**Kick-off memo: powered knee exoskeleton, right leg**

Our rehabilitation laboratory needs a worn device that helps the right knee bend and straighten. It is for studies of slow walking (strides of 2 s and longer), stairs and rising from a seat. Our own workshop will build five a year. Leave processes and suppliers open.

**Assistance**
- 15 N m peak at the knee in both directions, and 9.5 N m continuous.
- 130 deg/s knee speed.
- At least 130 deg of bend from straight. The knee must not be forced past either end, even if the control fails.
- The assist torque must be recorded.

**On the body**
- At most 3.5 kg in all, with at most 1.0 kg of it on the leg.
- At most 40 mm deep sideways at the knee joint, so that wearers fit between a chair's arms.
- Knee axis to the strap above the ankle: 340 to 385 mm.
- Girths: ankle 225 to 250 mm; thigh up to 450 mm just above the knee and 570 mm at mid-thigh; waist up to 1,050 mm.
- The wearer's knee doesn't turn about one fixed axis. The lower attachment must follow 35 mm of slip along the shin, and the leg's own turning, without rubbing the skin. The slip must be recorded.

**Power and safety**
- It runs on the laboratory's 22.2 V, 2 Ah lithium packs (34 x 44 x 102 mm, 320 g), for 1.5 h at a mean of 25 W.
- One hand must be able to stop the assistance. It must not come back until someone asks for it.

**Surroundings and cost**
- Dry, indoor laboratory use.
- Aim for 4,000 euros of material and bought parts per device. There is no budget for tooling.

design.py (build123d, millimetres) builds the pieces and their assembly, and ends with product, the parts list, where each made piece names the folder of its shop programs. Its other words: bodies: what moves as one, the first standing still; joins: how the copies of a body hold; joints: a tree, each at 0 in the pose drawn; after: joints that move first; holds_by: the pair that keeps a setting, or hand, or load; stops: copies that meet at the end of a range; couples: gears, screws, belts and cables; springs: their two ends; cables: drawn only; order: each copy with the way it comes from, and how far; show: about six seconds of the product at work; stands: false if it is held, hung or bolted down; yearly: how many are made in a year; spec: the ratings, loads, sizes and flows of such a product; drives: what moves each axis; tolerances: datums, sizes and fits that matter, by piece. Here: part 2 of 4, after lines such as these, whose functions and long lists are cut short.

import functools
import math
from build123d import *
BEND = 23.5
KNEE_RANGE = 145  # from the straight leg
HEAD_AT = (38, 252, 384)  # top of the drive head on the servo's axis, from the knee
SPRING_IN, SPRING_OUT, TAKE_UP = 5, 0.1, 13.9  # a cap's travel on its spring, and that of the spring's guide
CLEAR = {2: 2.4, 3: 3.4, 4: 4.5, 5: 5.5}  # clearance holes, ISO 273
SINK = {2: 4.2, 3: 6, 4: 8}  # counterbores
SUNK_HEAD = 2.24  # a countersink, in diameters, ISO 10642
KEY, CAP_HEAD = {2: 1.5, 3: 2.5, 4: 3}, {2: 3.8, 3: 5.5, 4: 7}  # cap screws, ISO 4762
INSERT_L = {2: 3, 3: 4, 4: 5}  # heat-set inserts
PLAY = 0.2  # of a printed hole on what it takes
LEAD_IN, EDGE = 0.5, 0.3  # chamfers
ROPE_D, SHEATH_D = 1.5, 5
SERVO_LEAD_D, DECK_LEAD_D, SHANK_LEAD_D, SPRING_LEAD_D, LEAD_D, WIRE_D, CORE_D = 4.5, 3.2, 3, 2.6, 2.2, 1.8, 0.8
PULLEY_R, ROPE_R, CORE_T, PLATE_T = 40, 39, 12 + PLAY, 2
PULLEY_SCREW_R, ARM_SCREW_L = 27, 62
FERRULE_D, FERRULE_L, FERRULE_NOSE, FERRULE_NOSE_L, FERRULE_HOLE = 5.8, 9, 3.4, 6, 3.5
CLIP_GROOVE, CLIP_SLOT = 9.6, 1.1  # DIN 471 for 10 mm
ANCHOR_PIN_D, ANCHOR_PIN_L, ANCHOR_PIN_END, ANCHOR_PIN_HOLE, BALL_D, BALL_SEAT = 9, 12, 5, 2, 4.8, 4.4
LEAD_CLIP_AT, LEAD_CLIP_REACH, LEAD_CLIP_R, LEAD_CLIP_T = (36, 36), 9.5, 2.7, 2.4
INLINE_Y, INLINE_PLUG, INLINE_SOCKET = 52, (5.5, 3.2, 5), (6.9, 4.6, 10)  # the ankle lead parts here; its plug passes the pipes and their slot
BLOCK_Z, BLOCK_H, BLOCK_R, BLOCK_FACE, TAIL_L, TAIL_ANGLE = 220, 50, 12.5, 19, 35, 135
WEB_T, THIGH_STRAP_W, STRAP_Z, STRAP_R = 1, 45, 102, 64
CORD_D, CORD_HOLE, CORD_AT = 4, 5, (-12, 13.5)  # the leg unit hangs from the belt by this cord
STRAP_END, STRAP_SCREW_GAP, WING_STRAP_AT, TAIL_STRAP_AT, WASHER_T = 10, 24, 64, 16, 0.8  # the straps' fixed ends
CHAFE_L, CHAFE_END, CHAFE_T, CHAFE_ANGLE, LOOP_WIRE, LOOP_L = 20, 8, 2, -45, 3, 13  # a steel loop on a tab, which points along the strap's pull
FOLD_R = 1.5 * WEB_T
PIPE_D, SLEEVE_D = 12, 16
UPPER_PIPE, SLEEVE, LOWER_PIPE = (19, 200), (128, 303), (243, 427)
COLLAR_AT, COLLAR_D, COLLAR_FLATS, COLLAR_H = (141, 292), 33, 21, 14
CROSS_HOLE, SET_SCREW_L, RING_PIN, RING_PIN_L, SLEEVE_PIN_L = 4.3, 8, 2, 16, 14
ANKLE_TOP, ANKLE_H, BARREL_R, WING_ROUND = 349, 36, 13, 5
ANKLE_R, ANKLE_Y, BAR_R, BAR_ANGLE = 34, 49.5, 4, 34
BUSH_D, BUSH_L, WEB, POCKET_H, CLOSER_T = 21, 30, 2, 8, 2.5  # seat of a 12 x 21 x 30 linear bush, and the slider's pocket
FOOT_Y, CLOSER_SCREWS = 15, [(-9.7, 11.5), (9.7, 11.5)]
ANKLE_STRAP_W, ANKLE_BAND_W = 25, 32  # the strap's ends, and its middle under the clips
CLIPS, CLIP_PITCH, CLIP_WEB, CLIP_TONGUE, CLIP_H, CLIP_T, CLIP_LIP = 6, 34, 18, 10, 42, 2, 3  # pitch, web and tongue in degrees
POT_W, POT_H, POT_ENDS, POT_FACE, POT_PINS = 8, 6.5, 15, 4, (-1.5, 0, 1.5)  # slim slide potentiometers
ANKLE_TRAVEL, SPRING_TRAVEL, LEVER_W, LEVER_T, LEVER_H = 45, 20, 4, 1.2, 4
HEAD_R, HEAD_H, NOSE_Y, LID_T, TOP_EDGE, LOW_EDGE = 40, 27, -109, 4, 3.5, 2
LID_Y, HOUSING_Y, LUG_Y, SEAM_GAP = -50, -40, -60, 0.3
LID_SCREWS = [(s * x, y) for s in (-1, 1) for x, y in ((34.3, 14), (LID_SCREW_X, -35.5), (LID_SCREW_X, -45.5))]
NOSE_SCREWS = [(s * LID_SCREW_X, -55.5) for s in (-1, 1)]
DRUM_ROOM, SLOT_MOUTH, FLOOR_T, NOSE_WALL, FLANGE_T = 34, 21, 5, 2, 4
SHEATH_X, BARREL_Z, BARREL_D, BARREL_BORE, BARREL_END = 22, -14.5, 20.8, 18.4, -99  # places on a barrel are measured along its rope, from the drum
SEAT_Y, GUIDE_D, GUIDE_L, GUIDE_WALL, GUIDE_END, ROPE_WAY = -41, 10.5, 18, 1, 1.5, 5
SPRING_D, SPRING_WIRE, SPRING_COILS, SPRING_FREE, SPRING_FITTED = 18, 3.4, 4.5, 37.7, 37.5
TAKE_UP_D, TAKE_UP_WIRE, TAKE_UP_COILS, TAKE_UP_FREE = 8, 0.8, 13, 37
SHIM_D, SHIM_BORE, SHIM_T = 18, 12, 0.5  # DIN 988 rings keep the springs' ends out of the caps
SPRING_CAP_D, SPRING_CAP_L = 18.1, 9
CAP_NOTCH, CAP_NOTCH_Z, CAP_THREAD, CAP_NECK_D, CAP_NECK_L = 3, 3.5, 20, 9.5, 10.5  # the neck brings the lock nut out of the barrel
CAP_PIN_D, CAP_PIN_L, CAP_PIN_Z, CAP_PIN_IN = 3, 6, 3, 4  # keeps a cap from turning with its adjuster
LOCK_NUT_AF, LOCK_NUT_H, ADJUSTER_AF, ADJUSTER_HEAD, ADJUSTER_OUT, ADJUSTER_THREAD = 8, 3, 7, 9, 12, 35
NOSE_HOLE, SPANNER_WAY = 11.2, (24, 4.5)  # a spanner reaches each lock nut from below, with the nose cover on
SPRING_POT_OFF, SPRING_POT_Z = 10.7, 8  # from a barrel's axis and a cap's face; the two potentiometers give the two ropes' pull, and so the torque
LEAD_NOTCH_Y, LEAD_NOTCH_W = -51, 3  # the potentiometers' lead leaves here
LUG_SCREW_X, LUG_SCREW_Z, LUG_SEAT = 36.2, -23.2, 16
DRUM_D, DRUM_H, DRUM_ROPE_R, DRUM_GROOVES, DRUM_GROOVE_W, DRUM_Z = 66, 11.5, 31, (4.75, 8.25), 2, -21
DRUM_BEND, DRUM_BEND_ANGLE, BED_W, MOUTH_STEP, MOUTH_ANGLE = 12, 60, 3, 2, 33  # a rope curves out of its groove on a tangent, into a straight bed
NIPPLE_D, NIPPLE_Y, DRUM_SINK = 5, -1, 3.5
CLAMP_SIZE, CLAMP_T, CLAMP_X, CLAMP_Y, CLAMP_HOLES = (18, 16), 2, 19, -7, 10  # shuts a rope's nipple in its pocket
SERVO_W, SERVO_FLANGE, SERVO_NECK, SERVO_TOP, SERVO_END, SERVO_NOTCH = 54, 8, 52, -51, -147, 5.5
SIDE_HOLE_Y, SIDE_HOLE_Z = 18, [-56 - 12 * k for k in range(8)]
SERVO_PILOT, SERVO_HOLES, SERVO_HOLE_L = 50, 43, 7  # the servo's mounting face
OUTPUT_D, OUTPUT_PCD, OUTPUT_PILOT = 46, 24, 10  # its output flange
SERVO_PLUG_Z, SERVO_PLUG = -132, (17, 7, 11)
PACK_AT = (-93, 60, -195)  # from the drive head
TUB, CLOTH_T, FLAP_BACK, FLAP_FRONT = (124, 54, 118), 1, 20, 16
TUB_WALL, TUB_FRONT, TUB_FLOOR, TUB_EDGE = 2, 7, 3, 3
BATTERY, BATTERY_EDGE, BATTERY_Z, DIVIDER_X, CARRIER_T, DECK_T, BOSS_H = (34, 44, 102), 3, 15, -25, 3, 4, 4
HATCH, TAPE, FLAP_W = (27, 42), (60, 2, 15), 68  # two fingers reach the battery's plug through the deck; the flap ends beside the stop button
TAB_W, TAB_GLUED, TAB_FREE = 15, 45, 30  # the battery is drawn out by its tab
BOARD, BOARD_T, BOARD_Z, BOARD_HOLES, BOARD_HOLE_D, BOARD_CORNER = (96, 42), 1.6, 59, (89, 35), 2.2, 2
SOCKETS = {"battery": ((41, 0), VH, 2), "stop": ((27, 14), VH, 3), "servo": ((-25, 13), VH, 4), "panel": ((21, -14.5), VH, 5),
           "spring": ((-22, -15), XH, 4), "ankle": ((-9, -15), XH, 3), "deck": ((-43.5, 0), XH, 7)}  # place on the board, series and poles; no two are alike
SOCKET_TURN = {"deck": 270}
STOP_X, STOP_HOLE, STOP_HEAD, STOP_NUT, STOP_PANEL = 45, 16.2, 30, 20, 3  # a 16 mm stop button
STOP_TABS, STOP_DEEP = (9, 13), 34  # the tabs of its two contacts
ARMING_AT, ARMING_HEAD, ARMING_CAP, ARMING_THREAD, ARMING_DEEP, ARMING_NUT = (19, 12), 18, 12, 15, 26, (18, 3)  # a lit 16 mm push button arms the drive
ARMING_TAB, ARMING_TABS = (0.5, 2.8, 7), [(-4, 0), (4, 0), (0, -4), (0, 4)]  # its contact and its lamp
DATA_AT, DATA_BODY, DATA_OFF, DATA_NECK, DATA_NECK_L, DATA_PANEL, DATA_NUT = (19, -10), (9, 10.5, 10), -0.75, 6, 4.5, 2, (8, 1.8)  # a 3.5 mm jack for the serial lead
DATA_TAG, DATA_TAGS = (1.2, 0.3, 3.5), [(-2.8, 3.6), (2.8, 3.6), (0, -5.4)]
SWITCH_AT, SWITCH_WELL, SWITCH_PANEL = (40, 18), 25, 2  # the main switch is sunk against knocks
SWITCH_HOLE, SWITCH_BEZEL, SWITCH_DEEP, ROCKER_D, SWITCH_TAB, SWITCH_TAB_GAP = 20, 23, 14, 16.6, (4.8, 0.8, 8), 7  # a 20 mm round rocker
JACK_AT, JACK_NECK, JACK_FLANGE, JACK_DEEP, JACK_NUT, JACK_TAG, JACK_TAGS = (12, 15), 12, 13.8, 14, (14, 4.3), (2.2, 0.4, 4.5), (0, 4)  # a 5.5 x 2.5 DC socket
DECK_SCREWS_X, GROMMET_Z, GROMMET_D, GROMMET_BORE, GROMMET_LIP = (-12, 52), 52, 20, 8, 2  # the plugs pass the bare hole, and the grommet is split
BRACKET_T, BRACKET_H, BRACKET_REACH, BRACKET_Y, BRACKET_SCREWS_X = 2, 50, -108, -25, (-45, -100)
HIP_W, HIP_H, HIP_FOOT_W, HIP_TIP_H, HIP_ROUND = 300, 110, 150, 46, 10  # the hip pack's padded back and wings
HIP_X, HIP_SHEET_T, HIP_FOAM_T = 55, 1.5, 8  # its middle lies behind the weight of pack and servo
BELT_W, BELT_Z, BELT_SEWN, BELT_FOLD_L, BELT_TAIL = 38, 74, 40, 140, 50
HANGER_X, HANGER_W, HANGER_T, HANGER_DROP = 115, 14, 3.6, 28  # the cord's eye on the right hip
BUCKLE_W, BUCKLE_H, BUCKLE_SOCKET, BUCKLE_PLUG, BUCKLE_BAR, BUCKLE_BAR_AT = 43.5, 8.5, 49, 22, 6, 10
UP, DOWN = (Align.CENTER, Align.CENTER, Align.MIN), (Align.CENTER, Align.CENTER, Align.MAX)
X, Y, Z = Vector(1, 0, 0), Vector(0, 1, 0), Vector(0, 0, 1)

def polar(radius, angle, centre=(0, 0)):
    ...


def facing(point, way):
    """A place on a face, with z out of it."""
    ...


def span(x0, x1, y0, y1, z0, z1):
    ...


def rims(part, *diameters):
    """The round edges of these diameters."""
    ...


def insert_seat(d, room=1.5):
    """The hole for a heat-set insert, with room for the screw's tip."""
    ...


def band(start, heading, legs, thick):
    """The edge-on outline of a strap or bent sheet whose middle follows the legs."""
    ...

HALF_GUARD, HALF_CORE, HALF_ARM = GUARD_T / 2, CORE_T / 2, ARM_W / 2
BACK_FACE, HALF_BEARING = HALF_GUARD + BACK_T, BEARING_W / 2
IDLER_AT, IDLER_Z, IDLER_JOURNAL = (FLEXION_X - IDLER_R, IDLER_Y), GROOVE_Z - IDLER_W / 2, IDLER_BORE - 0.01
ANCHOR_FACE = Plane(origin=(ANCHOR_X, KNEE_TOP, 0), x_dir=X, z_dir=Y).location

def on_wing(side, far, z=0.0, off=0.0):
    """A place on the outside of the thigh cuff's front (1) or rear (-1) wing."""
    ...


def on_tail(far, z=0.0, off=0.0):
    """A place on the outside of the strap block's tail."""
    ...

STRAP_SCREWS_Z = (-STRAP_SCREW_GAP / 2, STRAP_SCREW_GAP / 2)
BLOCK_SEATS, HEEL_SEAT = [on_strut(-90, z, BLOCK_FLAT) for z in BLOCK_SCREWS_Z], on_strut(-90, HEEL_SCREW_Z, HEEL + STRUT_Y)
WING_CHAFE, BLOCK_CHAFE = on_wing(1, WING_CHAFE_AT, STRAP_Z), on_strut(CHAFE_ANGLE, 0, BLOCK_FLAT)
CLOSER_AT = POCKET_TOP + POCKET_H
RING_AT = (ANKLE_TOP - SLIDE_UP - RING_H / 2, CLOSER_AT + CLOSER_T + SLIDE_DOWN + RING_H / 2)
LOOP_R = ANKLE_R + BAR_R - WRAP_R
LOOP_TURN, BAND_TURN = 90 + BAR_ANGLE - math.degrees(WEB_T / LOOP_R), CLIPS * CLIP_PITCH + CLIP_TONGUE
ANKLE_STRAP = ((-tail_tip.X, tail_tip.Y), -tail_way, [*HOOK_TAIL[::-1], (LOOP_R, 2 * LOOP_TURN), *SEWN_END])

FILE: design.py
ANKLE_BAND = (polar(LOOP_R, 90 - BAND_TURN / 2, (0, ANKLE_Y)), 180 - BAND_TURN / 2, [(LOOP_R, BAND_TURN)])


def make_ankle_strap():
    with BuildPart() as strap:
        extrude(band(*ANKLE_STRAP, WEB_T), amount=ANKLE_STRAP_W / 2, both=True)
        extrude(band(*ANKLE_BAND, WEB_T), amount=ANKLE_BAND_W / 2, both=True)
    return strap.part


def make_anti_sag_clip():
    """Built about the ankle's centre. Two rails grip the strap's edges, and their tongues slide in the next clip."""
    inside, outside, edge = LOOP_R - WEB_T / 2 + 0.05, LOOP_R + WEB_T / 2 - 0.05, ANKLE_BAND_W / 2 + PLAY
    rim, step, lip = LOOP_R + 6, LOOP_R + 3.2, edge - CLIP_LIP
    with BuildPart() as clip:
        with BuildSketch(Plane.XZ):  # the web lies on the leg's side, and leaves the strap's outside bare for the tail
            with Locations((inside, 0)):
                Rectangle(CLIP_T, 2 * lip, align=(Align.MAX, Align.CENTER))
        revolve(axis=Axis.Z, revolution_arc=CLIP_WEB)
        fillet(clip.edges().filter_by(Axis.Z).sort_by(Axis.X)[0], 1)
        with BuildSketch(Plane.XZ):  # rails
            Polygon((inside - CLIP_T, lip), (inside, lip), (inside, edge), (outside, edge), (outside, lip), (rim, lip),
                    (rim, CLIP_H / 2), (inside - CLIP_T, CLIP_H / 2), align=None)
            mirror(about=Plane.XZ)
        revolve(axis=Axis.Z, revolution_arc=CLIP_PITCH - 2)
        with BuildSketch(Plane.XZ):  # the grooves for the neighbour's tongues
            with Locations((step - 0.3, edge + 0.7)):
                Rectangle(rim, CLIP_H, align=(Align.MIN, Align.MIN))
            mirror(about=Plane.XZ)
        revolve(axis=Axis.Z, revolution_arc=CLIP_TONGUE, mode=Mode.SUBTRACT)
        with BuildSketch(Plane.XZ.rotated((0, 0, CLIP_PITCH - 2))):  # tongues
            with Locations((step, edge + 1)):
                Rectangle(rim - step, CLIP_H / 2 - edge - 1, align=(Align.MIN, Align.MIN))
            mirror(about=Plane.XZ)
        revolve(axis=Axis.Z, revolution_arc=CLIP_TONGUE)
        corners = clip.edges().filter_by(Axis.Z)
        fillet(corners.group_by(Axis.Y)[-1] + corners.group_by(Axis.X)[-1] + [edge for level in corners.group_by(Axis.X)[:2] for edge in level], 1)
    return clip.part


# ================================================================ drive head
CAP_Y = SEAT_Y - GUIDE_WALL - SPRING_FITTED - SHIM_T  # a cap's face towards its spring
CAP_STOP, CAP_END = CAP_Y - SPRING_CAP_L - SPRING_OUT - TAKE_UP, CAP_Y - SPRING_CAP_L - CAP_NECK_L
SERVO_SCREWS = [(i * SERVO_HOLES / 2, j * SERVO_HOLES / 2) for i in (-1, 1) for j in (-1, 1)]
OUTPUT_SCREWS = [tuple(polar(OUTPUT_PCD / 2, 60 * k))[:2] for k in range(6)]
CLAMP_SCREWS = [(i * CLAMP_X + j * CLAMP_HOLES / 2, CLAMP_Y) for i in (-1, 1) for j in (-1, 1)]
# each barrel is toed in onto the drum's tangent, so that its rope runs straight from the groove into the sheath and touches no plastic
TOE = math.degrees(math.asin(DRUM_ROPE_R / math.hypot(SHEATH_X, NOSE_Y)) - math.atan2(SHEATH_X, -NOSE_Y))
BED_GROOVES = {1: DRUM_GROOVES[0], -1: DRUM_GROOVES[1]}  # by the side of the drum that a rope ends on: flexion, extension
BED_R = DRUM_BEND + (BED_W - ROPE_D) / 2
BEND_AT = {side: polar(DRUM_ROPE_R - DRUM_BEND, 90 - side * (90 - DRUM_BEND_ANGLE)) for side in BED_GROOVES}
NIPPLE_AT = {side: Vector(BEND_AT[side].X + side * BED_R, NIPPLE_Y, groove) for side, groove in BED_GROOVES.items()}


def on_barrel(side, y):
    """A place on a barrel's axis: z points to the nose, x to the other barrel."""
    return Rot(0, 0, -side * TOE) * Plane(origin=(side * DRUM_ROPE_R, y, BARREL_Z), x_dir=X * -side, z_dir=-Y).location


def on_barrels(y):
    return [on_barrel(side, y) for side in (-1, 1)]


@functools.cache
def head_skin():
    with BuildPart() as skin:
        with BuildSketch():
            Circle(HEAD_R)
            Rectangle(2 * HEAD_R, -NOSE_Y, align=(Align.CENTER, Align.MAX))
        extrude(amount=-HEAD_H)
        chamfer(skin.edges().group_by(Axis.Z)[-1].sort_by(Axis.Y)[1:], TOP_EDGE)
        chamfer(skin.edges().group_by(Axis.Z)[0].sort_by(Axis.Y)[1:], LOW_EDGE)
    return skin.part


def head_slice(y0, y1, z0, z1):
    return head_skin() & span(-HEAD_R - 1, HEAD_R + 1, y0, y1, z0, z1)


def make_drum_housing():
    floor = FLOOR_T - HEAD_H
    with BuildPart() as housing:
        add(head_slice(HOUSING_Y, HEAD_R + 1, -HEAD_H, -LID_T))
        with Locations((0, 0, -LID_T)):
            CounterBoreHole((SERVO_PILOT + PLAY) / 2, DRUM_ROOM, -floor - LID_T)
        chamfer(rims(housing, SERVO_PILOT + PLAY).sort_by(Axis.Z)[0], LEAD_IN)
        with BuildSketch(Plane.XY.offset(BARREL_Z - 4)):  # rope slots
            with Locations(Rot(0, 0, -TOE) * Pos(DRUM_ROPE_R, 0)):
                Rectangle(ROPE_WAY, -SEAT_Y, align=(Align.CENTER, Align.MAX))
                Rectangle(2 * ROPE_WAY, SLOT_MOUTH, align=(Align.MAX, Align.MAX))
            mirror(about=Plane.YZ)
        extrude(amount=HEAD_H, dir=Z, mode=Mode.SUBTRACT)
        with Locations(*[(x, y, floor) for x, y in SERVO_SCREWS]):
            CounterBoreHole(CLEAR[3] / 2, SINK[3] / 2 + 0.1, 2)
        with Locations(*[(x, y, -LID_T) for x, y in LID_SCREWS if y > HOUSING_Y]):
            add(insert_seat(2), mode=Mode.SUBTRACT)
        with Locations(*[facing((s * LUG_SCREW_X, HOUSING_Y, LUG_SCREW_Z), -Y) for s in (-1, 1)]):
            add(insert_seat(3), mode=Mode.SUBTRACT)
    return housing.part


def make_barrel_block():
    root = SEAT_Y + 2 * FLANGE_T  # the barrels start beyond the flange's face, and are cut back to it
    with BuildPart() as block:
        add(head_slice(LUG_Y, HOUSING_Y, -HEAD_H, -LID_T))
        add(span(-DRUM_ROPE_R, DRUM_ROPE_R, LUG_Y, HOUSING_Y, -LID_T - 4, -LID_T), mode=Mode.SUBTRACT)
        add(span(-SHEATH_X, SHEATH_X, LUG_Y, HOUSING_Y - FLANGE_T, 3 - HEAD_H, -LID_T - 7), mode=Mode.SUBTRACT)
        with Locations(*on_barrels(root)):
            Cylinder(BARREL_D / 2, root - BARREL_END, align=UP)
            Box(SPRING_POT_OFF, POT_W, root - BARREL_END, align=(Align.MIN, Align.CENTER, Align.MIN))  # the potentiometers' pads
        split(bisect_by=Plane.XZ.offset(-HOUSING_Y))
        with Locations(*on_barrels(SEAT_Y)):
            Cylinder(BARREL_BORE / 2, SEAT_Y - BARREL_END, align=UP, mode=Mode.SUBTRACT)
            Hole(ROPE_WAY / 2)
        chamfer(rims(block, BARREL_BORE).sort_by(Axis.Y)[:2], LEAD_IN)
        with Locations(*on_barrels(CAP_Y + SPRING_IN)):  # slots for the levers and for the pins
            Box(SPRING_POT_OFF + 1, LEVER_T + 4 * PLAY, SPRING_FITTED, align=(Align.MIN, Align.CENTER, Align.MIN), mode=Mode.SUBTRACT)
            Box(BARREL_D / 2 + 1, CAP_PIN_D + 2 * PLAY, SPRING_FITTED, align=(Align.MAX, Align.CENTER, Align.MIN), mode=Mode.SUBTRACT)
        with BuildSketch(Plane.XY.offset(-HEAD_H)):
            SlotCenterPoint((0, LUG_Y), (0, LEAD_NOTCH_Y), LEAD_NOTCH_W)
        extrude(amount=3, mode=Mode.SUBTRACT)
        with Locations(*[(x, y, -LID_T) for x, y in LID_SCREWS + NOSE_SCREWS if y < HOUSING_Y]):
            add(insert_seat(2, LEAD_IN), mode=Mode.SUBTRACT)
        with Locations(*[facing((s * LUG_SCREW_X, HOUSING_Y - LUG_SEAT, LUG_SCREW_Z), -Y) for s in (-1, 1)]):
            Cylinder(CLEAR[3] / 2, LUG_SEAT, align=DOWN, mode=Mode.SUBTRACT)
            Cylinder((SINK[3] - PLAY) / 2, HOUSING_Y - LUG_Y - LUG_SEAT, align=UP, mode=Mode.SUBTRACT)
    return block.part


def make_housing_lid():
    with BuildPart() as lid:
        add(head_slice(LID_Y, HEAD_R + 1, -LID_T, 0))
        with Locations(*LID_SCREWS):
            CounterBoreHole(CLEAR[2] / 2, SINK[2] / 2, 2)
    return lid.part


def make_nose_cover():
    with BuildPart() as cover:
        add(head_slice(NOSE_Y, LID_Y - SEAM_GAP, -HEAD_H, 0))
        add(span(-HEAD_R, HEAD_R, LUG_Y - SEAM_GAP, 0, -HEAD_H, -LID_T), mode=Mode.SUBTRACT)
        add(span(2.5 - HEAD_R, HEAD_R - 2.5, NOSE_Y + NOSE_WALL, 0, 2 - HEAD_H - PLAY, -LID_T), mode=Mode.SUBTRACT)
        add(span(-DRUM_ROPE_R, DRUM_ROPE_R, NOSE_Y + NOSE_WALL, 0, -LID_T, PLAY - LID_T), mode=Mode.SUBTRACT)  # clears the barrels
        with Locations(*on_barrels(CAP_STOP)):  # outer stops of the caps
            Cylinder(SPRING_CAP_D / 2 - 1, NOSE_WALL + 1, align=UP)
            Cylinder(NOSE_HOLE / 2, CAP_STOP - NOSE_Y, align=UP, mode=Mode.SUBTRACT)
        with BuildSketch(Plane.XY.offset(-HEAD_H)):
            with Locations(Rot(0, 0, -TOE) * Pos(DRUM_ROPE_R, CAP_STOP)):
                RectangleRounded(*SPANNER_WAY, 1, align=(Align.CENTER, Align.MIN))
            mirror(about=Plane.YZ)
        extrude(amount=2, dir=Z, mode=Mode.SUBTRACT)
        with Locations(*NOSE_SCREWS):
            CounterBoreHole(CLEAR[2] / 2, SINK[2] / 2, 2)
    return cover.part


def bend_arcs(side):
    """Radius, first angle and sweep of the cuts that lead a rope out of its groove: the bend, and the mouth that blunts the rim beside it."""
    start = 90 - side * (90 - DRUM_BEND_ANGLE)
    return [(BED_R, start, -side * DRUM_BEND_ANGLE), (BED_R + MOUTH_STEP, start, -side * MOUTH_ANGLE)]


def make_drum():
    with BuildPart() as drum:
        Cylinder(DRUM_D / 2, DRUM_H, align=UP)
        chamfer(drum.edges().filter_by(GeomType.CIRCLE), LEAD_IN)
        with BuildSketch(Plane.XZ):
            with Locations(*[(DRUM_ROPE_R - ROPE_D / 2, z) for z in DRUM_GROOVES]):
                Rectangle(DRUM_D, DRUM_GROOVE_W, align=(Align.MIN, Align.CENTER))
        revolve(axis=Axis.Z, mode=Mode.SUBTRACT)
        with Locations(facing((0, 0, 0), -Z)):
            CounterSinkHole(OUTPUT_PILOT / 2, OUTPUT_PILOT / 2 + LEAD_IN, counter_sink_angle=90)
        for side, nipple in NIPPLE_AT.items():  # the lower rope's bend is open to the underside, so that the upper groove stays whole
            with BuildSketch(Plane.XY.offset(nipple.Z + side * DRUM_GROOVE_W / 2)):
                for arc in bend_arcs(side):
                    SlotArc(CenterArc(BEND_AT[side], *arc), BED_W)
            extrude(amount=-side * DRUM_H, dir=Z, mode=Mode.SUBTRACT)
            with BuildSketch(Plane.XY.offset(nipple.Z - DRUM_GROOVE_W / 2)):
                SlotCenterPoint((nipple.X, (NIPPLE_Y + BEND_AT[side].Y) / 2), (nipple.X, NIPPLE_Y), BED_W)
            extrude(amount=DRUM_H, mode=Mode.SUBTRACT)
            with Locations(nipple - Z * NIPPLE_D / 2):
                Cylinder((NIPPLE_D + PLAY) / 2, DRUM_H, align=UP, mode=Mode.SUBTRACT)
        with Locations((0, 0, DRUM_H)):
            with Locations(*OUTPUT_SCREWS):
                CounterBoreHole(CLEAR[3] / 2, SINK[3] / 2, DRUM_SINK)
            with Locations(*CLAMP_SCREWS):
                Hole(3 / 2)
    return drum.part


def make_clamp_plate():
    with BuildPart() as plate:
        with BuildSketch():
            RectangleRounded(*CLAMP_SIZE, 1.5)
        extrude(amount=CLAMP_T)
        with GridLocations(CLAMP_HOLES, 0, 2, 1):
            Hole(CLEAR[3] / 2)
    return plate.part


def make_series_spring():
    with BuildPart() as spring:
        Cylinder(SPRING_D / 2, SPRING_FITTED, align=UP)
        Hole(SPRING_D / 2 - SPRING_WIRE)
    return spring.part


TAKE_UP_FITTED = GUIDE_L - GUIDE_END


def make_spring_guide():
    """Its flange lies on the barrel's floor at z = 0, and seats the series spring; its end stops the cap."""
    with BuildPart() as guide:
        Cylinder(SPRING_CAP_D / 2, GUIDE_WALL, align=UP)
        Cylinder(GUIDE_D / 2, GUIDE_L, align=UP)
        ends = guide.edges().filter_by(GeomType.CIRCLE).group_by(Axis.Z)
        chamfer(ends[0] + ends[-1], EDGE)
        with Locations(facing((0, 0, 0), -Z)):
            CounterBoreHole(ROPE_WAY / 2, GUIDE_D / 2 - GUIDE_WALL, TAKE_UP_FITTED)
    return guide.part


def make_take_up_spring():
    with BuildPart() as spring:
        Cylinder(TAKE_UP_D / 2, TAKE_UP_FITTED, align=UP)
        Hole(TAKE_UP_D / 2 - TAKE_UP_WIRE)
    return spring.part


SPIGOT_L = SEAT_Y - CAP_Y - GUIDE_L - SPRING_IN
CAP_BORE, CAP_BORE_L = 6 + PLAY, SPIGOT_L + SPRING_CAP_L + CAP_NECK_L - CAP_THREAD  # clears the adjuster's end
CAP_PIN_SEAT = facing((-SPRING_CAP_D / 2, 0, CAP_PIN_Z), -X)


def make_spring_cap():
    """The face towards the spring lies on z = 0, the sheath's side above it; x points to the other barrel."""
    with BuildPart() as cap:
        Cylinder(SPRING_CAP_D / 2, SPRING_CAP_L, align=UP)
        Cylinder(GUIDE_D / 2, SPIGOT_L, align=DOWN)
        chamfer(cap.edges().group_by(Axis.Z)[-1], LEAD_IN)
        Cylinder(CAP_NECK_D / 2, SPRING_CAP_L + CAP_NECK_L, align=UP)
        chamfer(cap.edges().group_by(Axis.Z)[0] + cap.edges().group_by(Axis.Z)[-1], EDGE)
        with Locations((SPRING_CAP_D / 2, 0, CAP_NOTCH_Z)):  # takes the potentiometer's lever
            Box(2 * CAP_NOTCH, SPRING_CAP_D, LEVER_W, mode=Mode.SUBTRACT)
        with Locations(CAP_PIN_SEAT):
            Hole(CAP_PIN_D / 2, CAP_PIN_IN)
            with Locations((0, 0, -CAP_PIN_IN)):  # the drill's point
                Cone(0, CAP_PIN_D / 2, 0.3 * CAP_PIN_D, align=DOWN, mode=Mode.SUBTRACT)
        with Locations(facing((0, 0, -SPIGOT_L), -Z)):
            CounterBoreHole(6 / 2, CAP_BORE / 2, CAP_BORE_L)
    return cap.part


# ================================================================ waist pack
TUB_X, TUB_Y, TUB_Z = TUB[0] / 2, TUB[1] / 2, TUB[2]
BAY_Y = (TUB_FRONT - TUB_WALL) / 2  # middle of the tub's inside
BRACKET_SCREWS_Z = (SIDE_HOLE_Z[4], SIDE_HOLE_Z[7])
BRACKET_FACE = PACK_AT[1] - TUB_Y - CLOTH_T
PACK_SCREWS = [(x - PACK_AT[0], z - PACK_AT[2]) for x in BRACKET_SCREWS_X for z in BRACKET_SCREWS_Z]
DECK_SCREWS = [(x, TUB_FRONT / 2 - TUB_Y) for x in DECK_SCREWS_X]
BOARD_FACE = Plane(origin=(DIVIDER_X + CARRIER_T + BOSS_H, BAY_Y, BOARD_Z), x_dir=Z, z_dir=X).location
BOARD_SCREWS = [(i * BOARD_HOLES[0] / 2, j * BOARD_HOLES[1] / 2) for i in (-1, 1) for j in (-1, 1)]
BRACKET_PATH = ((-SERVO_W / 2 - BRACKET_T / 2, BRACKET_Y), 90,
                [BRACKET_FACE - 2 * BRACKET_T - BRACKET_Y, (1.5 * BRACKET_T, 90), -BRACKET_REACH - SERVO_W / 2 - 2 * BRACKET_T])
# Cloth runs down the front and up the back
BODY_R, FLAP_R = TUB_EDGE + CLOTH_T / 2, 1.5 * CLOTH_T
BODY_PATH = ((-TUB_Y - CLOTH_T / 2, TUB_Z), -90, [TUB_Z - TUB_EDGE, (BODY_R, 90), TUB[1] - 2 * TUB_EDGE, (BODY_R, 90), TUB_Z - TUB_EDGE])
FLAP_PATH = ((TUB_Y + 1.5 * CLOTH_T, TUB_Z - FLAP_BACK), 90, [FLAP_BACK - CLOTH_T, (FLAP_R, 90), TUB[1] + TAPE[1], (FLAP_R, 90), FLAP_FRONT - CLOTH_T])
POUCH_W = TUB[0] + 2 * CLOTH_T
FLAP_X, BATTERY_X = (FLAP_W - POUCH_W) / 2, (TUB_WALL - TUB_X + DIVIDER_X) / 2
TAB_PATH = ((-(BATTERY[1] + WEB_T) / 2, BATTERY[2] - BATTERY_EDGE - TAB_GLUED), 90, [TAB_GLUED, (BATTERY_EDGE + WEB_T / 2, -90), TAB_FREE])
SWITCH_FACE = Plane(origin=(SWITCH_AT[0], TUB_FRONT - TUB_Y - SWITCH_PANEL, SWITCH_AT[1]), x_dir=X, z_dir=-Y).location
JACK_FACE = Plane(origin=(TUB_X, *JACK_AT), x_dir=Y, z_dir=X).location
# The belt's two halves are sewn to the wings, buckled and folded flat. Both draw through the buckle; let out to their tails, the belt is 1220 round
HIP_T, BAR_WRAP = 2 * CLOTH_T + HIP_SHEET_T + HIP_FOAM_T, (BUCKLE_BAR + PLAY + WEB_T) / 2
BELT_TOP, BUCKLE_SPAN = HIP_T + WEB_T / 2 + 4 * FOLD_R, BUCKLE_SOCKET + BUCKLE_PLUG - 2 * BUCKLE_BAR_AT
BELT_PATH = ((HIP_W / 2 - BELT_SEWN, -WEB_T / 2), 0,
             [BELT_SEWN, ((HIP_T + WEB_T) / 2, 180), BELT_FOLD_L, (FOLD_R, -180), BELT_FOLD_L, (FOLD_R, 180), (HIP_W - BUCKLE_SPAN) / 2,
              (BAR_WRAP, -270), WEB_T, (FOLD_R, 90), BELT_TAIL])


def make_servo_bracket():
    """Its x and y are those of the drive head."""
    middle = sum(BRACKET_SCREWS_Z) / 2
    with BuildPart() as bracket:
        with BuildSketch(Plane.XY.offset(middle)):
            add(band(*BRACKET_PATH, BRACKET_T))
        extrude(amount=BRACKET_H / 2, both=True)
        with Locations(*[facing((-SERVO_W / 2, s * SIDE_HOLE_Y, z), X) for s in (-1, 1) for z in BRACKET_SCREWS_Z],
                       *[facing((x, BRACKET_FACE, z), Y) for x in BRACKET_SCREWS_X for z in BRACKET_SCREWS_Z]):
            Hole(CLEAR[3] / 2, BRACKET_T + 1)
    return bracket.part


def make_pack_tub():
    with BuildPart() as tub:
        Box(*TUB, align=UP)
        chamfer(tub.edges().filter_by(Axis.X).group_by(Axis.Z)[0], TUB_EDGE - 1)
        add(span(TUB_WALL - TUB_X, TUB_X - TUB_WALL, TUB_FRONT - TUB_Y, TUB_Y - TUB_WALL, TUB_FLOOR, TUB_Z), mode=Mode.SUBTRACT)
        add(span(DIVIDER_X - PLAY, TUB_X, -TUB_Y, TUB_Y, TUB_Z - DECK_T, TUB_Z), mode=Mode.SUBTRACT)  # the deck's rebate
        add(span(DIVIDER_X + CARRIER_T + PLAY, DIVIDER_X + 2 * CARRIER_T, TUB_FRONT - TUB_Y, TUB_Y - TUB_WALL, TUB_FLOOR, TUB_FLOOR + 4))  # backs the divider's foot
        with Locations((BATTERY_X - PLAY, BAY_Y, TUB_FLOOR)), GridLocations(0, BATTERY[1] / 2, 1, 2):  # the battery stands on two ribs
            Box(DIVIDER_X + TUB_X - TUB_WALL, CARRIER_T, BATTERY_Z - TUB_FLOOR, align=UP)
        with Locations(*[facing((x, -TUB_Y, z), -Y) for x, z in PACK_SCREWS], *[(x, y, TUB_Z - DECK_T) for x, y in DECK_SCREWS]):
            add(insert_seat(3), mode=Mode.SUBTRACT)
        with Locations(facing((TUB_X, BAY_Y, GROMMET_Z), X)):
            Hole(GROMMET_D / 2, TUB_WALL)
        with Locations(JACK_FACE):
            Hole((JACK_NECK + PLAY) / 2, TUB_WALL)
        with Locations(SWITCH_FACE):
            Cylinder(SWITCH_WELL / 2, TUB_FRONT, align=UP, mode=Mode.SUBTRACT)
            Hole(SWITCH_HOLE / 2, SWITCH_PANEL)
        with Locations((BATTERY_X, TUB_FRONT - TUB_Y, TUB_FLOOR)):  # the way of the battery's tab
            Box(TAB_W + 2, 3 * WEB_T, TUB_Z, align=UP, mode=Mode.SUBTRACT)
    return tub.part


def make_controller_carrier():
    """A deck for the two buttons and the data socket, and a divider that carries the board and shuts off the battery's bay."""
    with BuildPart() as carrier:
        add(span(DIVIDER_X, TUB_X, -TUB_Y, TUB_Y, TUB_Z - DECK_T, TUB_Z))
        with BuildSketch(Plane.XY.offset(TUB_Z)):
            with Locations((DIVIDER_X + CARRIER_T + HATCH[0] / 2, BAY_Y)):
                RectangleRounded(*HATCH, 5)
        extrude(amount=-DECK_T, mode=Mode.SUBTRACT)
        add(span(DIVIDER_X, DIVIDER_X + CARRIER_T, TUB_FRONT - TUB_Y + PLAY, TUB_Y - TUB_WALL - PLAY, TUB_FLOOR + 0.5, TUB_Z))
        with Locations(BOARD_FACE):
            with Locations(*BOARD_SCREWS):
                Cylinder(3, BOSS_H, align=DOWN)
                add(insert_seat(2), mode=Mode.SUBTRACT)
        add(span(DIVIDER_X, DIVIDER_X + CARRIER_T, BAY_Y - 6, BAY_Y + 6, TUB_Z - DECK_T - 6, TUB_Z), mode=Mode.SUBTRACT)  # the battery's leads drop in from above
        with Locations(*[facing((*at, TUB_Z - DECK_T), -Z) for at in ((STOP_X, BAY_Y), ARMING_AT)]):
            CounterBoreHole(STOP_HOLE / 2, STOP_NUT / 2 + 1, DECK_T - STOP_PANEL, DECK_T)
        with Locations((*DATA_AT, TUB_Z - DATA_PANEL)):
            Hole((DATA_NECK + PLAY) / 2, DECK_T)
            with Locations((0, DATA_OFF)):
                Box(DATA_BODY[0] + 2 * EDGE, DATA_BODY[1] + 2 * EDGE, DECK_T, align=DOWN, mode=Mode.SUBTRACT)
        with Locations(*[(x, y, TUB_Z) for x, y in DECK_SCREWS]):
            CounterSinkHole(CLEAR[3] / 2, SUNK_HEAD * 3 / 2, DECK_T, 90)
    return carrier.part


def socket_at(name):
    return Pos(SOCKETS[name][0]) * Rot(0, 0, SOCKET_TURN.get(name, 0))


def make_controller_board():
    with BuildPart() as board:
        with BuildSketch():
            RectangleRounded(*BOARD, BOARD_CORNER)
        extrude(amount=BOARD_T)
        with Locations(*BOARD_SCREWS):
            Hole(BOARD_HOLE_D / 2)
        for name, (_, series, poles) in SOCKETS.items():
            with Locations(socket_at(name)), GridLocations(series["pitch"], 0, poles, 1):
                Hole(series["hole"] / 2)
    return board.part


def make_pouch_body():
    with BuildPart() as body:
        with BuildSketch(Plane.YZ):
            add(band(*BODY_PATH, CLOTH_T))
        extrude(amount=POUCH_W / 2, both=True)
        with Locations(*[facing((x, -TUB_Y, z), -Y) for x, z in PACK_SCREWS]):
            Hole(CLEAR[3] / 2, 2 * CLOTH_T)
        with Locations(SWITCH_FACE):
            Cylinder(SWITCH_WELL / 2, TUB_FRONT, align=UP, mode=Mode.SUBTRACT)
    return body.part


def pouch_side():
    with BuildSketch() as side:
        Rectangle(TUB[1], TUB_Z, align=(Align.CENTER, Align.MIN))
        fillet(side.vertices().group_by(Axis.Y)[0], TUB_EDGE)
    return side.sketch


def make_pouch_left_side():
    with BuildPart() as side:
        extrude(pouch_side(), amount=CLOTH_T)
    return side.part


def make_pouch_right_side():
    with BuildPart() as side:
        extrude(pouch_side(), amount=CLOTH_T)
        with Locations((BAY_Y, GROMMET_Z)):
            Hole(GROMMET_D / 2)
        with Locations(JACK_AT):
            Hole((JACK_FLANGE + PLAY) / 2)
    return side.part

def make_pouch_flap():
    with BuildPart() as flap:
        with BuildSketch(Plane.YZ):
            add(band(*FLAP_PATH, CLOTH_T))
        extrude(amount=FLAP_W / 2, both=True)
    return flap.part


def make_battery_tab():
    with BuildPart() as tab:
        with BuildSketch(Plane.YZ):
            add(band(*TAB_PATH, WEB_T))
        extrude(amount=TAB_W / 2, both=True)
    return tab.part


def hip_layer(thickness):
    """The belt's middle lies on the x axis, and y points down."""
    top = -HIP_TIP_H / 2
    with BuildPart() as layer:
        with BuildSketch() as outline:
            Polygon((0, top), (HIP_W / 2, top), (HIP_W / 2, top + HIP_TIP_H), (HIP_FOOT_W / 2, top + HIP_H), (0, top + HIP_H), align=None)
            mirror(about=Plane.YZ)
            fillet(outline.vertices().filter_by(lambda v: abs(v.X) > 1), HIP_ROUND)
        extrude(amount=thickness, dir=Z)
    return layer.part


def make_hip_panel():
    return hip_layer(CLOTH_T)


def make_hip_stiffener():
    return hip_layer(HIP_SHEET_T)


def make_hip_pad():
    return hip_layer(HIP_FOAM_T)


def make_waist_belt():
    with BuildPart() as belt:
        extrude(band(*BELT_PATH, WEB_T), amount=BELT_W / 2, both=True)
    return belt.part


# ================================================================ bought units
SERVO_SOCKET = Plane(origin=(0, SERVO_W / 2, SERVO_PLUG_Z), x_dir=X, z_dir=Y).location


def keyed(length, depth, height):
    """A plug's body, or its pocket: two cut corners let it in one way only."""
    with BuildPart() as body:
        with BuildSketch() as outline:
            Rectangle(length, depth)
            chamfer(outline.vertices().group_by(Axis.Y)[-1], depth / 5)
        extrude(amount=height)
    return body.part


def make_servo_case():
    """Its z is that of the drive head."""
    corner = SERVO_W - SERVO_NOTCH
    with BuildPart() as case:
        for top, bottom in ((-HEAD_H, -HEAD_H - SERVO_FLANGE), (SERVO_TOP, SERVO_END)):
            with BuildSketch(Plane.XY.offset(bottom)) as square:
                Rectangle(SERVO_W, SERVO_W)
                chamfer(square.vertices(), 1.5)
            extrude(amount=top - bottom)
        with BuildSketch(Plane.XY.offset(SERVO_END + 7)):  # the corners are cut back between the end caps
            with GridLocations(corner, corner, 2, 2):
                Rectangle(SERVO_NOTCH, SERVO_NOTCH)
        extrude(amount=SERVO_TOP - SERVO_END - 20, mode=Mode.SUBTRACT)
        with Locations((0, 0, -HEAD_H)):
            Cylinder(SERVO_NECK / 2, -HEAD_H - SERVO_TOP, align=DOWN)
            Cylinder(SERVO_PILOT / 2, 3, align=UP)
            with Locations(*SERVO_SCREWS):
                Cylinder(3 / 2, SERVO_FLANGE, align=DOWN, mode=Mode.SUBTRACT)
        with Locations((0, 0, DRUM_Z - 3)):
            Cylinder(OUTPUT_D / 2 - 4.95, 12, align=DOWN, mode=Mode.SUBTRACT)
        with Locations(*[facing((i * SERVO_W / 2, j * SIDE_HOLE_Y, z), X * i) for i in (-1, 1) for j in (-1, 1) for z in SIDE_HOLE_Z]):
            Cylinder(3 / 2, SERVO_HOLE_L, align=DOWN, mode=Mode.SUBTRACT)
        with Locations(SERVO_SOCKET * Pos(0, 0, -SERVO_PLUG[2] / 2)):
            add(keyed(SERVO_PLUG[0] - 0.06, *SERVO_PLUG[1:]), mode=Mode.SUBTRACT)  # grips the plug
    return case.part


def board_plug(name):
    """It stands in its socket, whose underside lies on z = 0."""
    _, series, poles = SOCKETS[name]
    with BuildPart() as plug:
        with Locations((0, 0, 2)):
            add(keyed((poles - 1) * series["pitch"] + series["ends"] - 1.6, series["depth"] - 1.6, series["mated"] - 2))
    return plug.part


def board_socket(name):
    _, series, poles = SOCKETS[name]
    with BuildPart() as socket:
        Box((poles - 1) * series["pitch"] + series["ends"], series["depth"], series["height"], align=UP)
        add(board_plug(name), mode=Mode.SUBTRACT)
        with GridLocations(series["pitch"], 0, poles, 1):
            Box(0.64 * series["hole"], 0.64 * series["hole"], BOARD_T + 1.6, align=DOWN)
    return socket.part


def make_servo_output():
    """The output face lies on z = 0."""
    with BuildPart() as output:
        Cylinder(OUTPUT_D / 2, 2.8, align=DOWN)
        Cylinder(OUTPUT_D / 2 - 5, 14.8, align=DOWN)
        Cylinder(OUTPUT_PILOT / 2 - 0.01, 3, align=UP)
        chamfer(output.edges().group_by(Axis.Z)[-1], LEAD_IN)
        with Locations(*OUTPUT_SCREWS):
            Cylinder(3 / 2, SERVO_HOLE_L, align=DOWN, mode=Mode.SUBTRACT)
    return output.part


def ring(outside, bore, height, edge=0.0):
    with BuildPart() as part:
        Cylinder(outside / 2, height, align=UP)
        Hole(bore / 2)
        if edge:
            chamfer(rims(part, outside, bore), edge)
    return part.part


def make_circlip():
    inner = CLIP_GROOVE / 2
    with BuildPart() as clip:
        with BuildSketch():
            with Locations((0, 0.35)):
                Circle(inner + 1.45)
            Rectangle(8.4, inner + 3.3, align=(Align.CENTER, Align.MAX))
            Circle(inner + 3.3, mode=Mode.INTERSECT)
            Circle(inner, mode=Mode.SUBTRACT)
            Rectangle(2.4, 2 * inner, align=(Align.CENTER, Align.MAX), mode=Mode.SUBTRACT)
            with Locations((-2.7, -6), (2.7, -6)):
                Circle(0.75, mode=Mode.SUBTRACT)
        extrude(amount=1)
    return clip.part


def make_linear_bush():
    with BuildPart() as bush:
        Cylinder(BUSH_D / 2, BUSH_L, align=DOWN)
        chamfer(bush.edges().filter_by(GeomType.CIRCLE), LEAD_IN)
        with BuildSketch(Plane.XZ):  # retaining-ring grooves
            with Locations((BUSH_D / 2, -4.2), (BUSH_D / 2, 4.2 - BUSH_L)):
                Rectangle(1, 1.3)
        revolve(axis=Axis.Z, mode=Mode.SUBTRACT)
        CounterSinkHole(PIPE_D / 2 + 0.04, PIPE_D / 2 + 0.8, counter_sink_angle=90)
    return bush.part


def pot_body(travel):
    """The lever's face lies on z = 0, and the lever slides along x."""
    length = travel + POT_ENDS
    with BuildPart() as body:
        Box(length, POT_W, POT_H, align=DOWN)
        with Locations((0, 0, -0.8)):
            Box(travel + LEVER_W + 5, POT_W - 2, 2.6, align=DOWN, mode=Mode.SUBTRACT)
        Box(travel + LEVER_W + 1, LEVER_T + 0.4, 2, mode=Mode.SUBTRACT)
        with Locations(*[(length / 2 - 3, y, -POT_H) for y in POT_PINS]):
            Box(0.8, 0.4, 1.5, align=DOWN)
    return body.part


def make_pot_lever():
    with BuildPart() as lever:
        with Locations((0, 0, -3.3)):
            Box(LEVER_W + 4, POT_W - 2.2, 2.4, align=UP)
            Box(LEVER_W, LEVER_T, LEVER_H + 3.3, align=UP)
    return lever.part


def make_ferrule():
    with BuildPart() as ferrule:
        Cylinder(FERRULE_D / 2, FERRULE_L, align=UP)
        Cylinder(FERRULE_NOSE / 2, FERRULE_NOSE_L, align=DOWN)
        with Locations((0, 0, FERRULE_L)):
            CounterBoreHole(1, SHEATH_D / 2, FERRULE_L - 1)
    return ferrule.part


def make_adjuster():
    with BuildPart() as adjuster:
        extrude(hexagon(ADJUSTER_AF), amount=ADJUSTER_HEAD)
        chamfer(adjuster.edges().group_by(Axis.Z)[-1], EDGE)
        Cylinder(6 / 2, ADJUSTER_THREAD, align=DOWN)
        with Locations((0, 0, ADJUSTER_HEAD)):
            CounterBoreHole(1.25, SHEATH_D / 2 + 0.1, ADJUSTER_HEAD - 1)
    return adjuster.part


def make_nipple():
    with BuildPart() as nipple:
        Cylinder(NIPPLE_D / 2, NIPPLE_D)
        with Locations(facing((0, 0, 0), Y)):
            Hole(ROPE_D / 2)
    return nipple.part


def make_ball():
    with BuildPart() as ball:
        Sphere(BALL_D / 2)
        Hole(ROPE_D / 2)
    return ball.part


ROLL_R = (LOOP_WIRE + CHAFE_T) / 2
CHAFE_ROLL = facing((CHAFE_L, 0, ROLL_R), Y)


def make_chafe_tab():
    """It lies on z = 0 with its screw at the origin, and is rolled round the loop at +x."""
    half = THIGH_STRAP_W / 2 - LOOP_WIRE
    with BuildPart() as tab:
        with BuildSketch():
            Circle(CHAFE_END)
            Polygon(polar(CHAFE_END, -125), (CHAFE_L - ROLL_R, -half), (CHAFE_L, -half), (CHAFE_L, half), (CHAFE_L - ROLL_R, half), polar(CHAFE_END, 125), align=None)
        extrude(amount=CHAFE_T)
        Hole(CLEAR[4] / 2)
        with Locations(CHAFE_ROLL):
            Cylinder(ROLL_R, 2 * half)
            Hole(LOOP_WIRE / 2)
    return tab.part


def make_chafe_loop():
    with BuildPart() as loop:
        with BuildSketch(Plane.XY.offset(ROLL_R), mode=Mode.PRIVATE) as middle:
            with Locations((CHAFE_L + LOOP_L / 2, 0)):
                RectangleRounded(LOOP_L, THIGH_STRAP_W + LOOP_WIRE + 2, LOOP_WIRE)
        with BuildSketch(Plane(CHAFE_ROLL)):
            Circle(LOOP_WIRE / 2)
        sweep(path=middle.sketch.wire())
    return loop.part


def make_belt_hanger():
    """It grips the belt, which runs along x; its eye hangs below."""
    with BuildPart() as hanger:
        with BuildSketch(Plane.XZ):
            RectangleRounded(HANGER_W, BELT_W + 7, 2)
            SlotCenterPoint((0, -HANGER_DROP / 2), (0, -HANGER_DROP), HANGER_W)
            with Locations((0, -HANGER_DROP)):
                Circle(CORD_HOLE / 2, mode=Mode.SUBTRACT)
        extrude(amount=HANGER_T / 2, both=True)
        Box(HANGER_W, WEB_T, BELT_W + 1, mode=Mode.SUBTRACT)
    return hanger.part


def make_cord_end():
    with BuildPart() as end:
        Cone(CORD_D + 2, CORD_D, 3 * CORD_D, align=DOWN)
        Hole(CORD_D / 2)
    return end.part


def make_inline_socket():
    """Its mouth lies on z = 0."""
    with BuildPart() as socket:
        Box(*INLINE_SOCKET, align=UP)
        with Locations((0, 0, -1)):
            add(keyed(*INLINE_PLUG), mode=Mode.SUBTRACT)
    return socket.part


def make_switch_body():
    """The panel's outer face lies on z = 0."""
    r = (SWITCH_HOLE - EDGE) / 2
    with BuildPart() as body:
        Cylinder(SWITCH_BEZEL / 2, 2, align=UP)
        fillet(body.edges().group_by(Axis.Z)[-1], 1)
        Cylinder(r, SWITCH_DEEP, align=DOWN)
        with BuildSketch(Plane.XZ):  # sprung wings catch behind the panel
            Polygon((r - 1, -SWITCH_PANEL), (r - 1, 1 - SWITCH_DEEP), (r - EDGE, 1 - SWITCH_DEEP), (r + LEAD_IN, -SWITCH_PANEL), align=None)
            mirror(about=Plane.YZ)
        extrude(amount=2, both=True)
        Sphere(ROCKER_D / 2 + PLAY, mode=Mode.SUBTRACT)
        with Locations((0, 0, -SWITCH_DEEP)), GridLocations(0, SWITCH_TAB_GAP, 1, 2):
            Box(*SWITCH_TAB, align=DOWN)
    return body.part


def make_switch_rocker():
    with BuildPart() as rocker:
        Sphere(ROCKER_D / 2)
        with BuildSketch(Plane.YZ):
            Polygon((-ROCKER_D, -4), (ROCKER_D, -4), polar(ROCKER_D, 20, (0, 2)), (0, 2), (-ROCKER_D, 2), align=None)
        extrude(amount=ROCKER_D, both=True, mode=Mode.INTERSECT)
    return rocker.part


def make_charge_socket():
    """The panel's outer face lies on z = 0."""
    with BuildPart() as socket:
        Cylinder(JACK_FLANGE / 2, 2, align=UP)
        chamfer(socket.edges().group_by(Axis.Z)[-1], LEAD_IN)
        Cylinder(JACK_NECK / 2, JACK_DEEP, align=DOWN)
        with BuildSketch(Plane.XY.offset(2)):  # the mouth round the centre pin
            Circle(6.3 / 2)
            Circle(2.5 / 2, mode=Mode.SUBTRACT)
        extrude(amount=-10, mode=Mode.SUBTRACT)
        with Locations(*[(0, y, -JACK_DEEP) for y in JACK_TAGS]):
            Box(*JACK_TAG, align=DOWN)
    return socket.part


def make_lead_clip():
    """The lead runs along y."""
    with BuildPart() as clip:
        with BuildSketch(Plane.XZ):
            with Locations((0, LEAD_CLIP_R)):
                Circle(LEAD_CLIP_R)
            Rectangle(LEAD_CLIP_REACH + 5, LEAD_CLIP_T, align=(Align.MIN, Align.MIN))
            with Locations((0, LEAD_CLIP_R)):
                Circle(SHANK_LEAD_D / 2, mode=Mode.SUBTRACT)
        extrude(amount=5, both=True)
        fillet(clip.edges().filter_by(Axis.Z).group_by(Axis.X)[-1], 4)
        with Locations((LEAD_CLIP_REACH, 0)):
            Hole(4.4 / 2)
    return clip.part


def make_grommet():
    """The panel's outer face lies on z = 0. Its slit is pressed shut in the hole."""
    panel, lip = TUB_WALL + CLOTH_T, GROMMET_LIP
    with BuildPart() as grommet:
        with Locations((0, 0, lip / 2), (0, 0, -panel - lip / 2)):
            Cylinder(GROMMET_D / 2 + lip, lip)
        fillet(grommet.edges().filter_by(GeomType.CIRCLE), 0.4 * lip)
        Cylinder(GROMMET_D / 2, panel, align=DOWN)
        Hole(GROMMET_BORE / 2)
    return grommet.part


def lead_tie(bundle):
    """Drawn round leads just inside their hole, it takes their pull."""
    with BuildPart() as tie:
        with BuildSketch():
            Circle(bundle / 2 + 1)
            with Locations((0, bundle / 2 + 2.2)):
                Rectangle(4, 4)
            Circle(bundle / 2, mode=Mode.SUBTRACT)
        extrude(amount=2.5)
    return tie.part


def make_battery():
    with BuildPart() as battery:
        Box(*BATTERY, align=UP)
        fillet(battery.edges(), BATTERY_EDGE)
    return battery.part


def make_stop_body():
    with BuildPart() as body:
        Cylinder(10, 5, align=UP)
        fillet(body.edges().group_by(Axis.Z)[-1], 1.2)
        Cylinder(8, 9.5, align=DOWN)
        Cylinder(6.6, 5, align=UP, mode=Mode.SUBTRACT)
    return body.part


def make_stop_head():
    with BuildPart() as head:
        with Locations((0, 0, 13)):
            Cylinder(STOP_HEAD / 2, 14, align=UP)
        fillet(head.edges().group_by(Axis.Z)[-1], 7)
        fillet(head.edges().group_by(Axis.Z)[0], 1.5)
        with Locations((0, 0, 4)):
            Cylinder(6.6, 10, align=UP)
    return head.part


def make_stop_nut():
    with BuildPart() as nut:
        with Locations((0, 0, -STOP_PANEL)):
            Cylinder(STOP_NUT / 2, 4, align=DOWN)
        with PolarLocations(STOP_NUT / 2, 12):
            Hole(1)
        Hole(8)
    return nut.part


def make_stop_contacts():
    with BuildPart() as contacts:
        with Locations((0, 0, -9.5)):
            Box(20, 20, 6, align=DOWN)
            fillet(contacts.edges().filter_by(Axis.Z), 2)
            Box(17.3, 17.8, 18.5, align=DOWN)
        with Locations((0, 0, -STOP_DEEP)), GridLocations(*STOP_TABS, 2, 2):
            Box(2.8, 0.5, 6, align=UP)
    return contacts.part


def make_arming_body():
    """The panel's outer face lies on z = 0."""
    with BuildPart() as body:
        Cylinder(ARMING_HEAD / 2, 2, align=UP)
        chamfer(body.edges().group_by(Axis.Z)[-1], 0.8)
        Cylinder(16 / 2, ARMING_THREAD, align=DOWN)
        Cylinder(14 / 2, ARMING_DEEP, align=DOWN)
        with Locations((0, 0, 2)):  # the light ring, and the well of the cap
            CounterBoreHole(ARMING_CAP / 2, ARMING_CAP / 2 + 1.2, EDGE, 5)
        with Locations(*[(x, y, -ARMING_DEEP) for x, y in ARMING_TABS]):
            Box(*ARMING_TAB, align=DOWN)
    return body.part


def make_arming_cap():
    with BuildPart() as cap:
        with Locations((0, 0, -0.5)):
            Cylinder(ARMING_CAP / 2, 2.8, align=UP)
        fillet(cap.edges().group_by(Axis.Z)[-1], EDGE)
    return cap.part


def make_data_socket():
    """The panel's inner face lies on z = 0."""
    with BuildPart() as socket:
        with Locations((0, DATA_OFF)):
            Box(*DATA_BODY, align=DOWN)
        chamfer(socket.edges().filter_by(Axis.Z), LEAD_IN)
        Cylinder(DATA_NECK / 2, DATA_NECK_L, align=UP)
        with Locations((0, 0, DATA_NECK_L)):
            Hole(3.6 / 2, 14)
        with Locations(*[(x, y, -DATA_BODY[2]) for x, y in DATA_TAGS]):
            Box(*DATA_TAG, align=DOWN)
    return socket.part


def buckle_half(length):
    """From the joint at x = 0 to its ladder lock at +x: the belt goes round the bar, and the end pinches its tail."""
    with BuildPart() as half:
        with BuildSketch(Plane.XZ):
            Polygon((0, -BUCKLE_H / 2), (length, -BUCKLE_H / 2), (length, 1), (length - BUCKLE_BAR, BUCKLE_H / 2), (0, BUCKLE_H / 2), align=None)
        extrude(amount=BUCKLE_W / 2, both=True)
        fillet(half.edges().group_by(Axis.X)[-1].filter_by(Axis.Z), 2)
        with Locations((length - BUCKLE_BAR_AT, 0)):
            Box(2 * BUCKLE_BAR, BELT_W + 1, BUCKLE_H + 1, mode=Mode.SUBTRACT)
            with Locations((0, 0, WEB_T - BUCKLE_BAR / 2)):
                Box(BUCKLE_BAR_AT, BELT_W + 1, BUCKLE_H, align=(Align.MIN, Align.CENTER, Align.MAX), mode=Mode.SUBTRACT)
            Cylinder(BUCKLE_BAR / 2, BUCKLE_W - 1, rotation=(90, 0, 0))
    return half.part


def make_buckle_socket():
    with BuildPart() as socket:
        add(buckle_half(BUCKLE_SOCKET))
        add(span(0, 28, -18, 18, -2.6, 2.6), mode=Mode.SUBTRACT)
        with BuildSketch():  # bays where fingers reach the prongs
            with Locations((17.5, -27), (17.5, 27)):
                Ellipse(10, 12)
        extrude(amount=BUCKLE_H, both=True, mode=Mode.SUBTRACT)
        add(span(7.5, 26, -BUCKLE_W, BUCKLE_W, -2.6, 2.6), mode=Mode.SUBTRACT)
    return socket.part


def make_buckle_plug():
    with BuildPart() as plug:
        add(buckle_half(BUCKLE_PLUG))
        with BuildSketch():  # prongs, and the guide between them
            Polygon((0, 14), (0, 17.8), (-7.6, 17.8), (-7.6, 21.5), (-18, 20), (-27, 10.5), (-27, 7.5), (-18, 14), align=None)
            mirror(about=Plane.XZ)
            Rectangle(22, 5, align=(Align.MAX, Align.CENTER))
        extrude(amount=2.4, both=True)
    return plug.part


# ================================================================ standard parts
def hexagon(across):
    with BuildSketch() as outline:
        RegularPolygon(across / 2, 6, major_radius=False)
    return outline.sketch


def cap_screw(d, length):
    with BuildPart() as screw:
        Cylinder(CAP_HEAD[d] / 2, d, align=UP)
        chamfer(screw.edges().group_by(Axis.Z)[-1], d / 12)
        extrude(Pos(0, 0, d) * hexagon(KEY[d]), amount=-0.55 * d, mode=Mode.SUBTRACT)
        Cylinder(d / 2, length, align=DOWN)
    return screw.part


def button_screw(d, length):
    with BuildPart() as screw:
        with BuildSketch(Plane.XZ):
            with BuildLine():
                Polyline((0.4 * d, 0.55 * d), (0, 0.55 * d), (0, -length), (d / 2, -length), (d / 2, 0), (0.95 * d, 0), (0.95 * d, 0.1 * d))
                RadiusArc((0.4 * d, 0.55 * d), (0.95 * d, 0.1 * d), d)
            make_face()
        revolve(axis=Axis.Z)
        extrude(Pos(0, 0, 0.55 * d) * hexagon(0.62 * d), amount=-0.35 * d, mode=Mode.SUBTRACT)
    return screw.part


def sunk_screw(d, length):
    with BuildPart() as screw:
        Cone(d / 2, SUNK_HEAD * d / 2, (SUNK_HEAD - 1) * d / 2, align=DOWN)
        Cylinder(d / 2, length, align=DOWN)
        extrude(hexagon(2 * d / 3), amount=-0.4 * d, mode=Mode.SUBTRACT)
    return screw.part


def set_screw(d, length):
    with BuildPart() as screw:
        Cylinder(d / 2, length, align=DOWN)
        chamfer(screw.edges().group_by(Axis.Z)[0], 0.12 * d)
        extrude(hexagon(d / 2), amount=-0.6 * d, mode=Mode.SUBTRACT)
    return screw.part


def nut(d, across, height):
    with BuildPart() as part:
        extrude(hexagon(across), amount=height)
        Hole(d / 2)
    return part.part


def insert(d):
    with BuildPart() as part:
        Cylinder((d + 1) / 2, INSERT_L[d], align=DOWN)
        Hole(d / 2)
    return part.part


def spring_pin(d, length):
    with BuildPart() as pin:
        Cylinder(d / 2, length, align=DOWN)
        chamfer(rims(pin, d), 0.45, 0.2)
        Hole(0.3 * d)
        Box(0.12 * d, d, length, align=(Align.CENTER, Align.MAX, Align.MAX), mode=Mode.SUBTRACT)
    return pin.part


def dowel(d, length):
    with BuildPart() as pin:
        Cylinder(d / 2, length, align=UP)
        chamfer(pin.edges().filter_by(GeomType.CIRCLE), d / 10)
    return pin.part


# ================================================================ places
RATIO = ROPE_R / DRUM_ROPE_R
DRUM_TURN = (KNEE_RANGE / 2 - BEND) * RATIO  # the drum stands square to the head at half flexion
KNEE = Pos(0, 0, -Vector(PIPE_D / 2 - EDGE, 0, -LOWER_PIPE[1]).rotate(Axis.Y, BEND).Z)
SIDE = KNEE * Rot(90, 0, 0)
SHANK = KNEE * Rot(0, BEND, 0)
PULLEY = SHANK * Rot(90, 0, 0)
ANKLE = SHANK * Pos(0, 0, -ANKLE_TOP)
LOOP = ANKLE * Pos(0, 0, -ANKLE_H / 2)
ANCHOR = SIDE * ANCHOR_FACE
BLOCK = KNEE * Pos(0, 0, BLOCK_Z)
HEAD = KNEE * Pos(HEAD_AT)
DRUM = HEAD * Pos(0, 0, DRUM_Z) * Rot(0, 0, DRUM_TURN)
PACK = HEAD * Pos(PACK_AT)
STOP = PACK * Pos(STOP_X, BAY_Y, TUB_Z)
SWITCH, JACK = PACK * SWITCH_FACE, PACK * JACK_FACE
ARMING, DATA = PACK * Pos(*ARMING_AT, TUB_Z), PACK * Pos(*DATA_AT, TUB_Z - DATA_PANEL)
CELLS = PACK * Pos(BATTERY_X, BAY_Y, BATTERY_Z)
HIP = PACK * Pos(HIP_X, TUB_Y + CLOTH_T, BELT_Z)
HIP_BACK = HIP * Rot(-90, 0, 0)
HANGER = HIP * Pos(HANGER_X, BELT_TOP)
BUCKLE = HIP * Plane(origin=(BUCKLE_SOCKET - BUCKLE_BAR_AT - BUCKLE_SPAN / 2, BELT_TOP + BAR_WRAP, 0), x_dir=X, z_dir=Y).location
IDLER = SIDE * Pos(*IDLER_AT, IDLER_Z)
INLINE = SIDE * Plane(origin=(LEAD_CLIP_AT[0], INLINE_Y, -BACK_FACE - INLINE_SOCKET[1] / 2), x_dir=X, z_dir=Y).location
PIPE_UP, PIPE_FRONT = Z.rotate(Axis.Y, BEND), X.rotate(Axis.Y, BEND)
FLIP = Rot(180, 0, 0)


def spots(frame, points, z=0.0, turn=Location()):
    return [frame * Pos(x, y, z) * turn for x, y in points]


def lifted(places, z):
    return [place * Pos(0, 0, z) for place in places]


def barrel(side, y):
    return HEAD * on_barrel(side, y)


def ankle_pot(far):
    return SHANK * Plane(origin=(0, POT_FACE, -far), x_dir=Z, z_dir=Y).location


def on_board(name):
    return PACK * BOARD_FACE * Pos(0, 0, BOARD_T) * socket_at(name)


def spring_pot(side, far=SPRING_POT_Z):
    return barrel(side, CAP_Y - far) * Plane(origin=(SPRING_POT_OFF, 0, 0), x_dir=-Z, z_dir=-X).location


strap_seats = [KNEE * on_wing(-1, WING_STRAP_AT, STRAP_Z + z) for z in STRAP_SCREWS_Z] + [BLOCK * on_tail(TAIL_STRAP_AT, z) for z in STRAP_SCREWS_Z]
chafe_seats = [Plane(seat.position, Z.cross(seat.z_axis.direction), seat.z_axis.direction).location for seat in (KNEE * WING_CHAFE, BLOCK * BLOCK_CHAFE)]
strut_seats = [KNEE * HEEL_SEAT, *[BLOCK * seat for seat in BLOCK_SEATS], *lifted(chafe_seats[1:], CHAFE_T + WASHER_T)]
collar_ways = [SHANK * Plane(origin=(0, 0, -far), x_dir=Z, z_dir=X * s).location for far in COLLAR_AT for s in (1, -1)]
closer_seats = spots(SHANK, CLOSER_SCREWS, -CLOSER_AT, FLIP)
lid_seats = spots(HEAD, LID_SCREWS + NOSE_SCREWS, -LID_T)
lug_seats = [HEAD * facing((s * LUG_SCREW_X, HOUSING_Y, LUG_SCREW_Z), -Y) for s in (-1, 1)]
pack_seats = [PACK * facing((x, -TUB_Y, z), -Y) for x, z in PACK_SCREWS]
deck_seats = spots(PACK, DECK_SCREWS, TUB_Z - DECK_T)
board_seats = spots(PACK * BOARD_FACE, BOARD_SCREWS)
bracket_seats = [HEAD * facing((-SERVO_W / 2, s * SIDE_HOLE_Y, z), -X) for s in (-1, 1) for z in BRACKET_SCREWS_Z]
lead_clips = [SIDE * Pos(*LEAD_CLIP_AT, -BACK_FACE) * Rot(0, 180, 0), PULLEY * Pos(-LEAD_CLIP_REACH, -ARM_SCREW_L, -HALF_CORE - PLATE_T) * FLIP]
clip_seats = [clip * Pos(LEAD_CLIP_REACH, 0, LEAD_CLIP_T) for clip in lead_clips]
ankle_tie = SHANK * Pos(0, -(RING_PIN + SHANK_LEAD_D) / 2, -RING_AT[0] - RING_PIN / 2) * Rot(0, 180, 0)  # catches under the upper ring's pin
lead_notch = HEAD * Pos(0, LEAD_NOTCH_Y, 3 - HEAD_H)
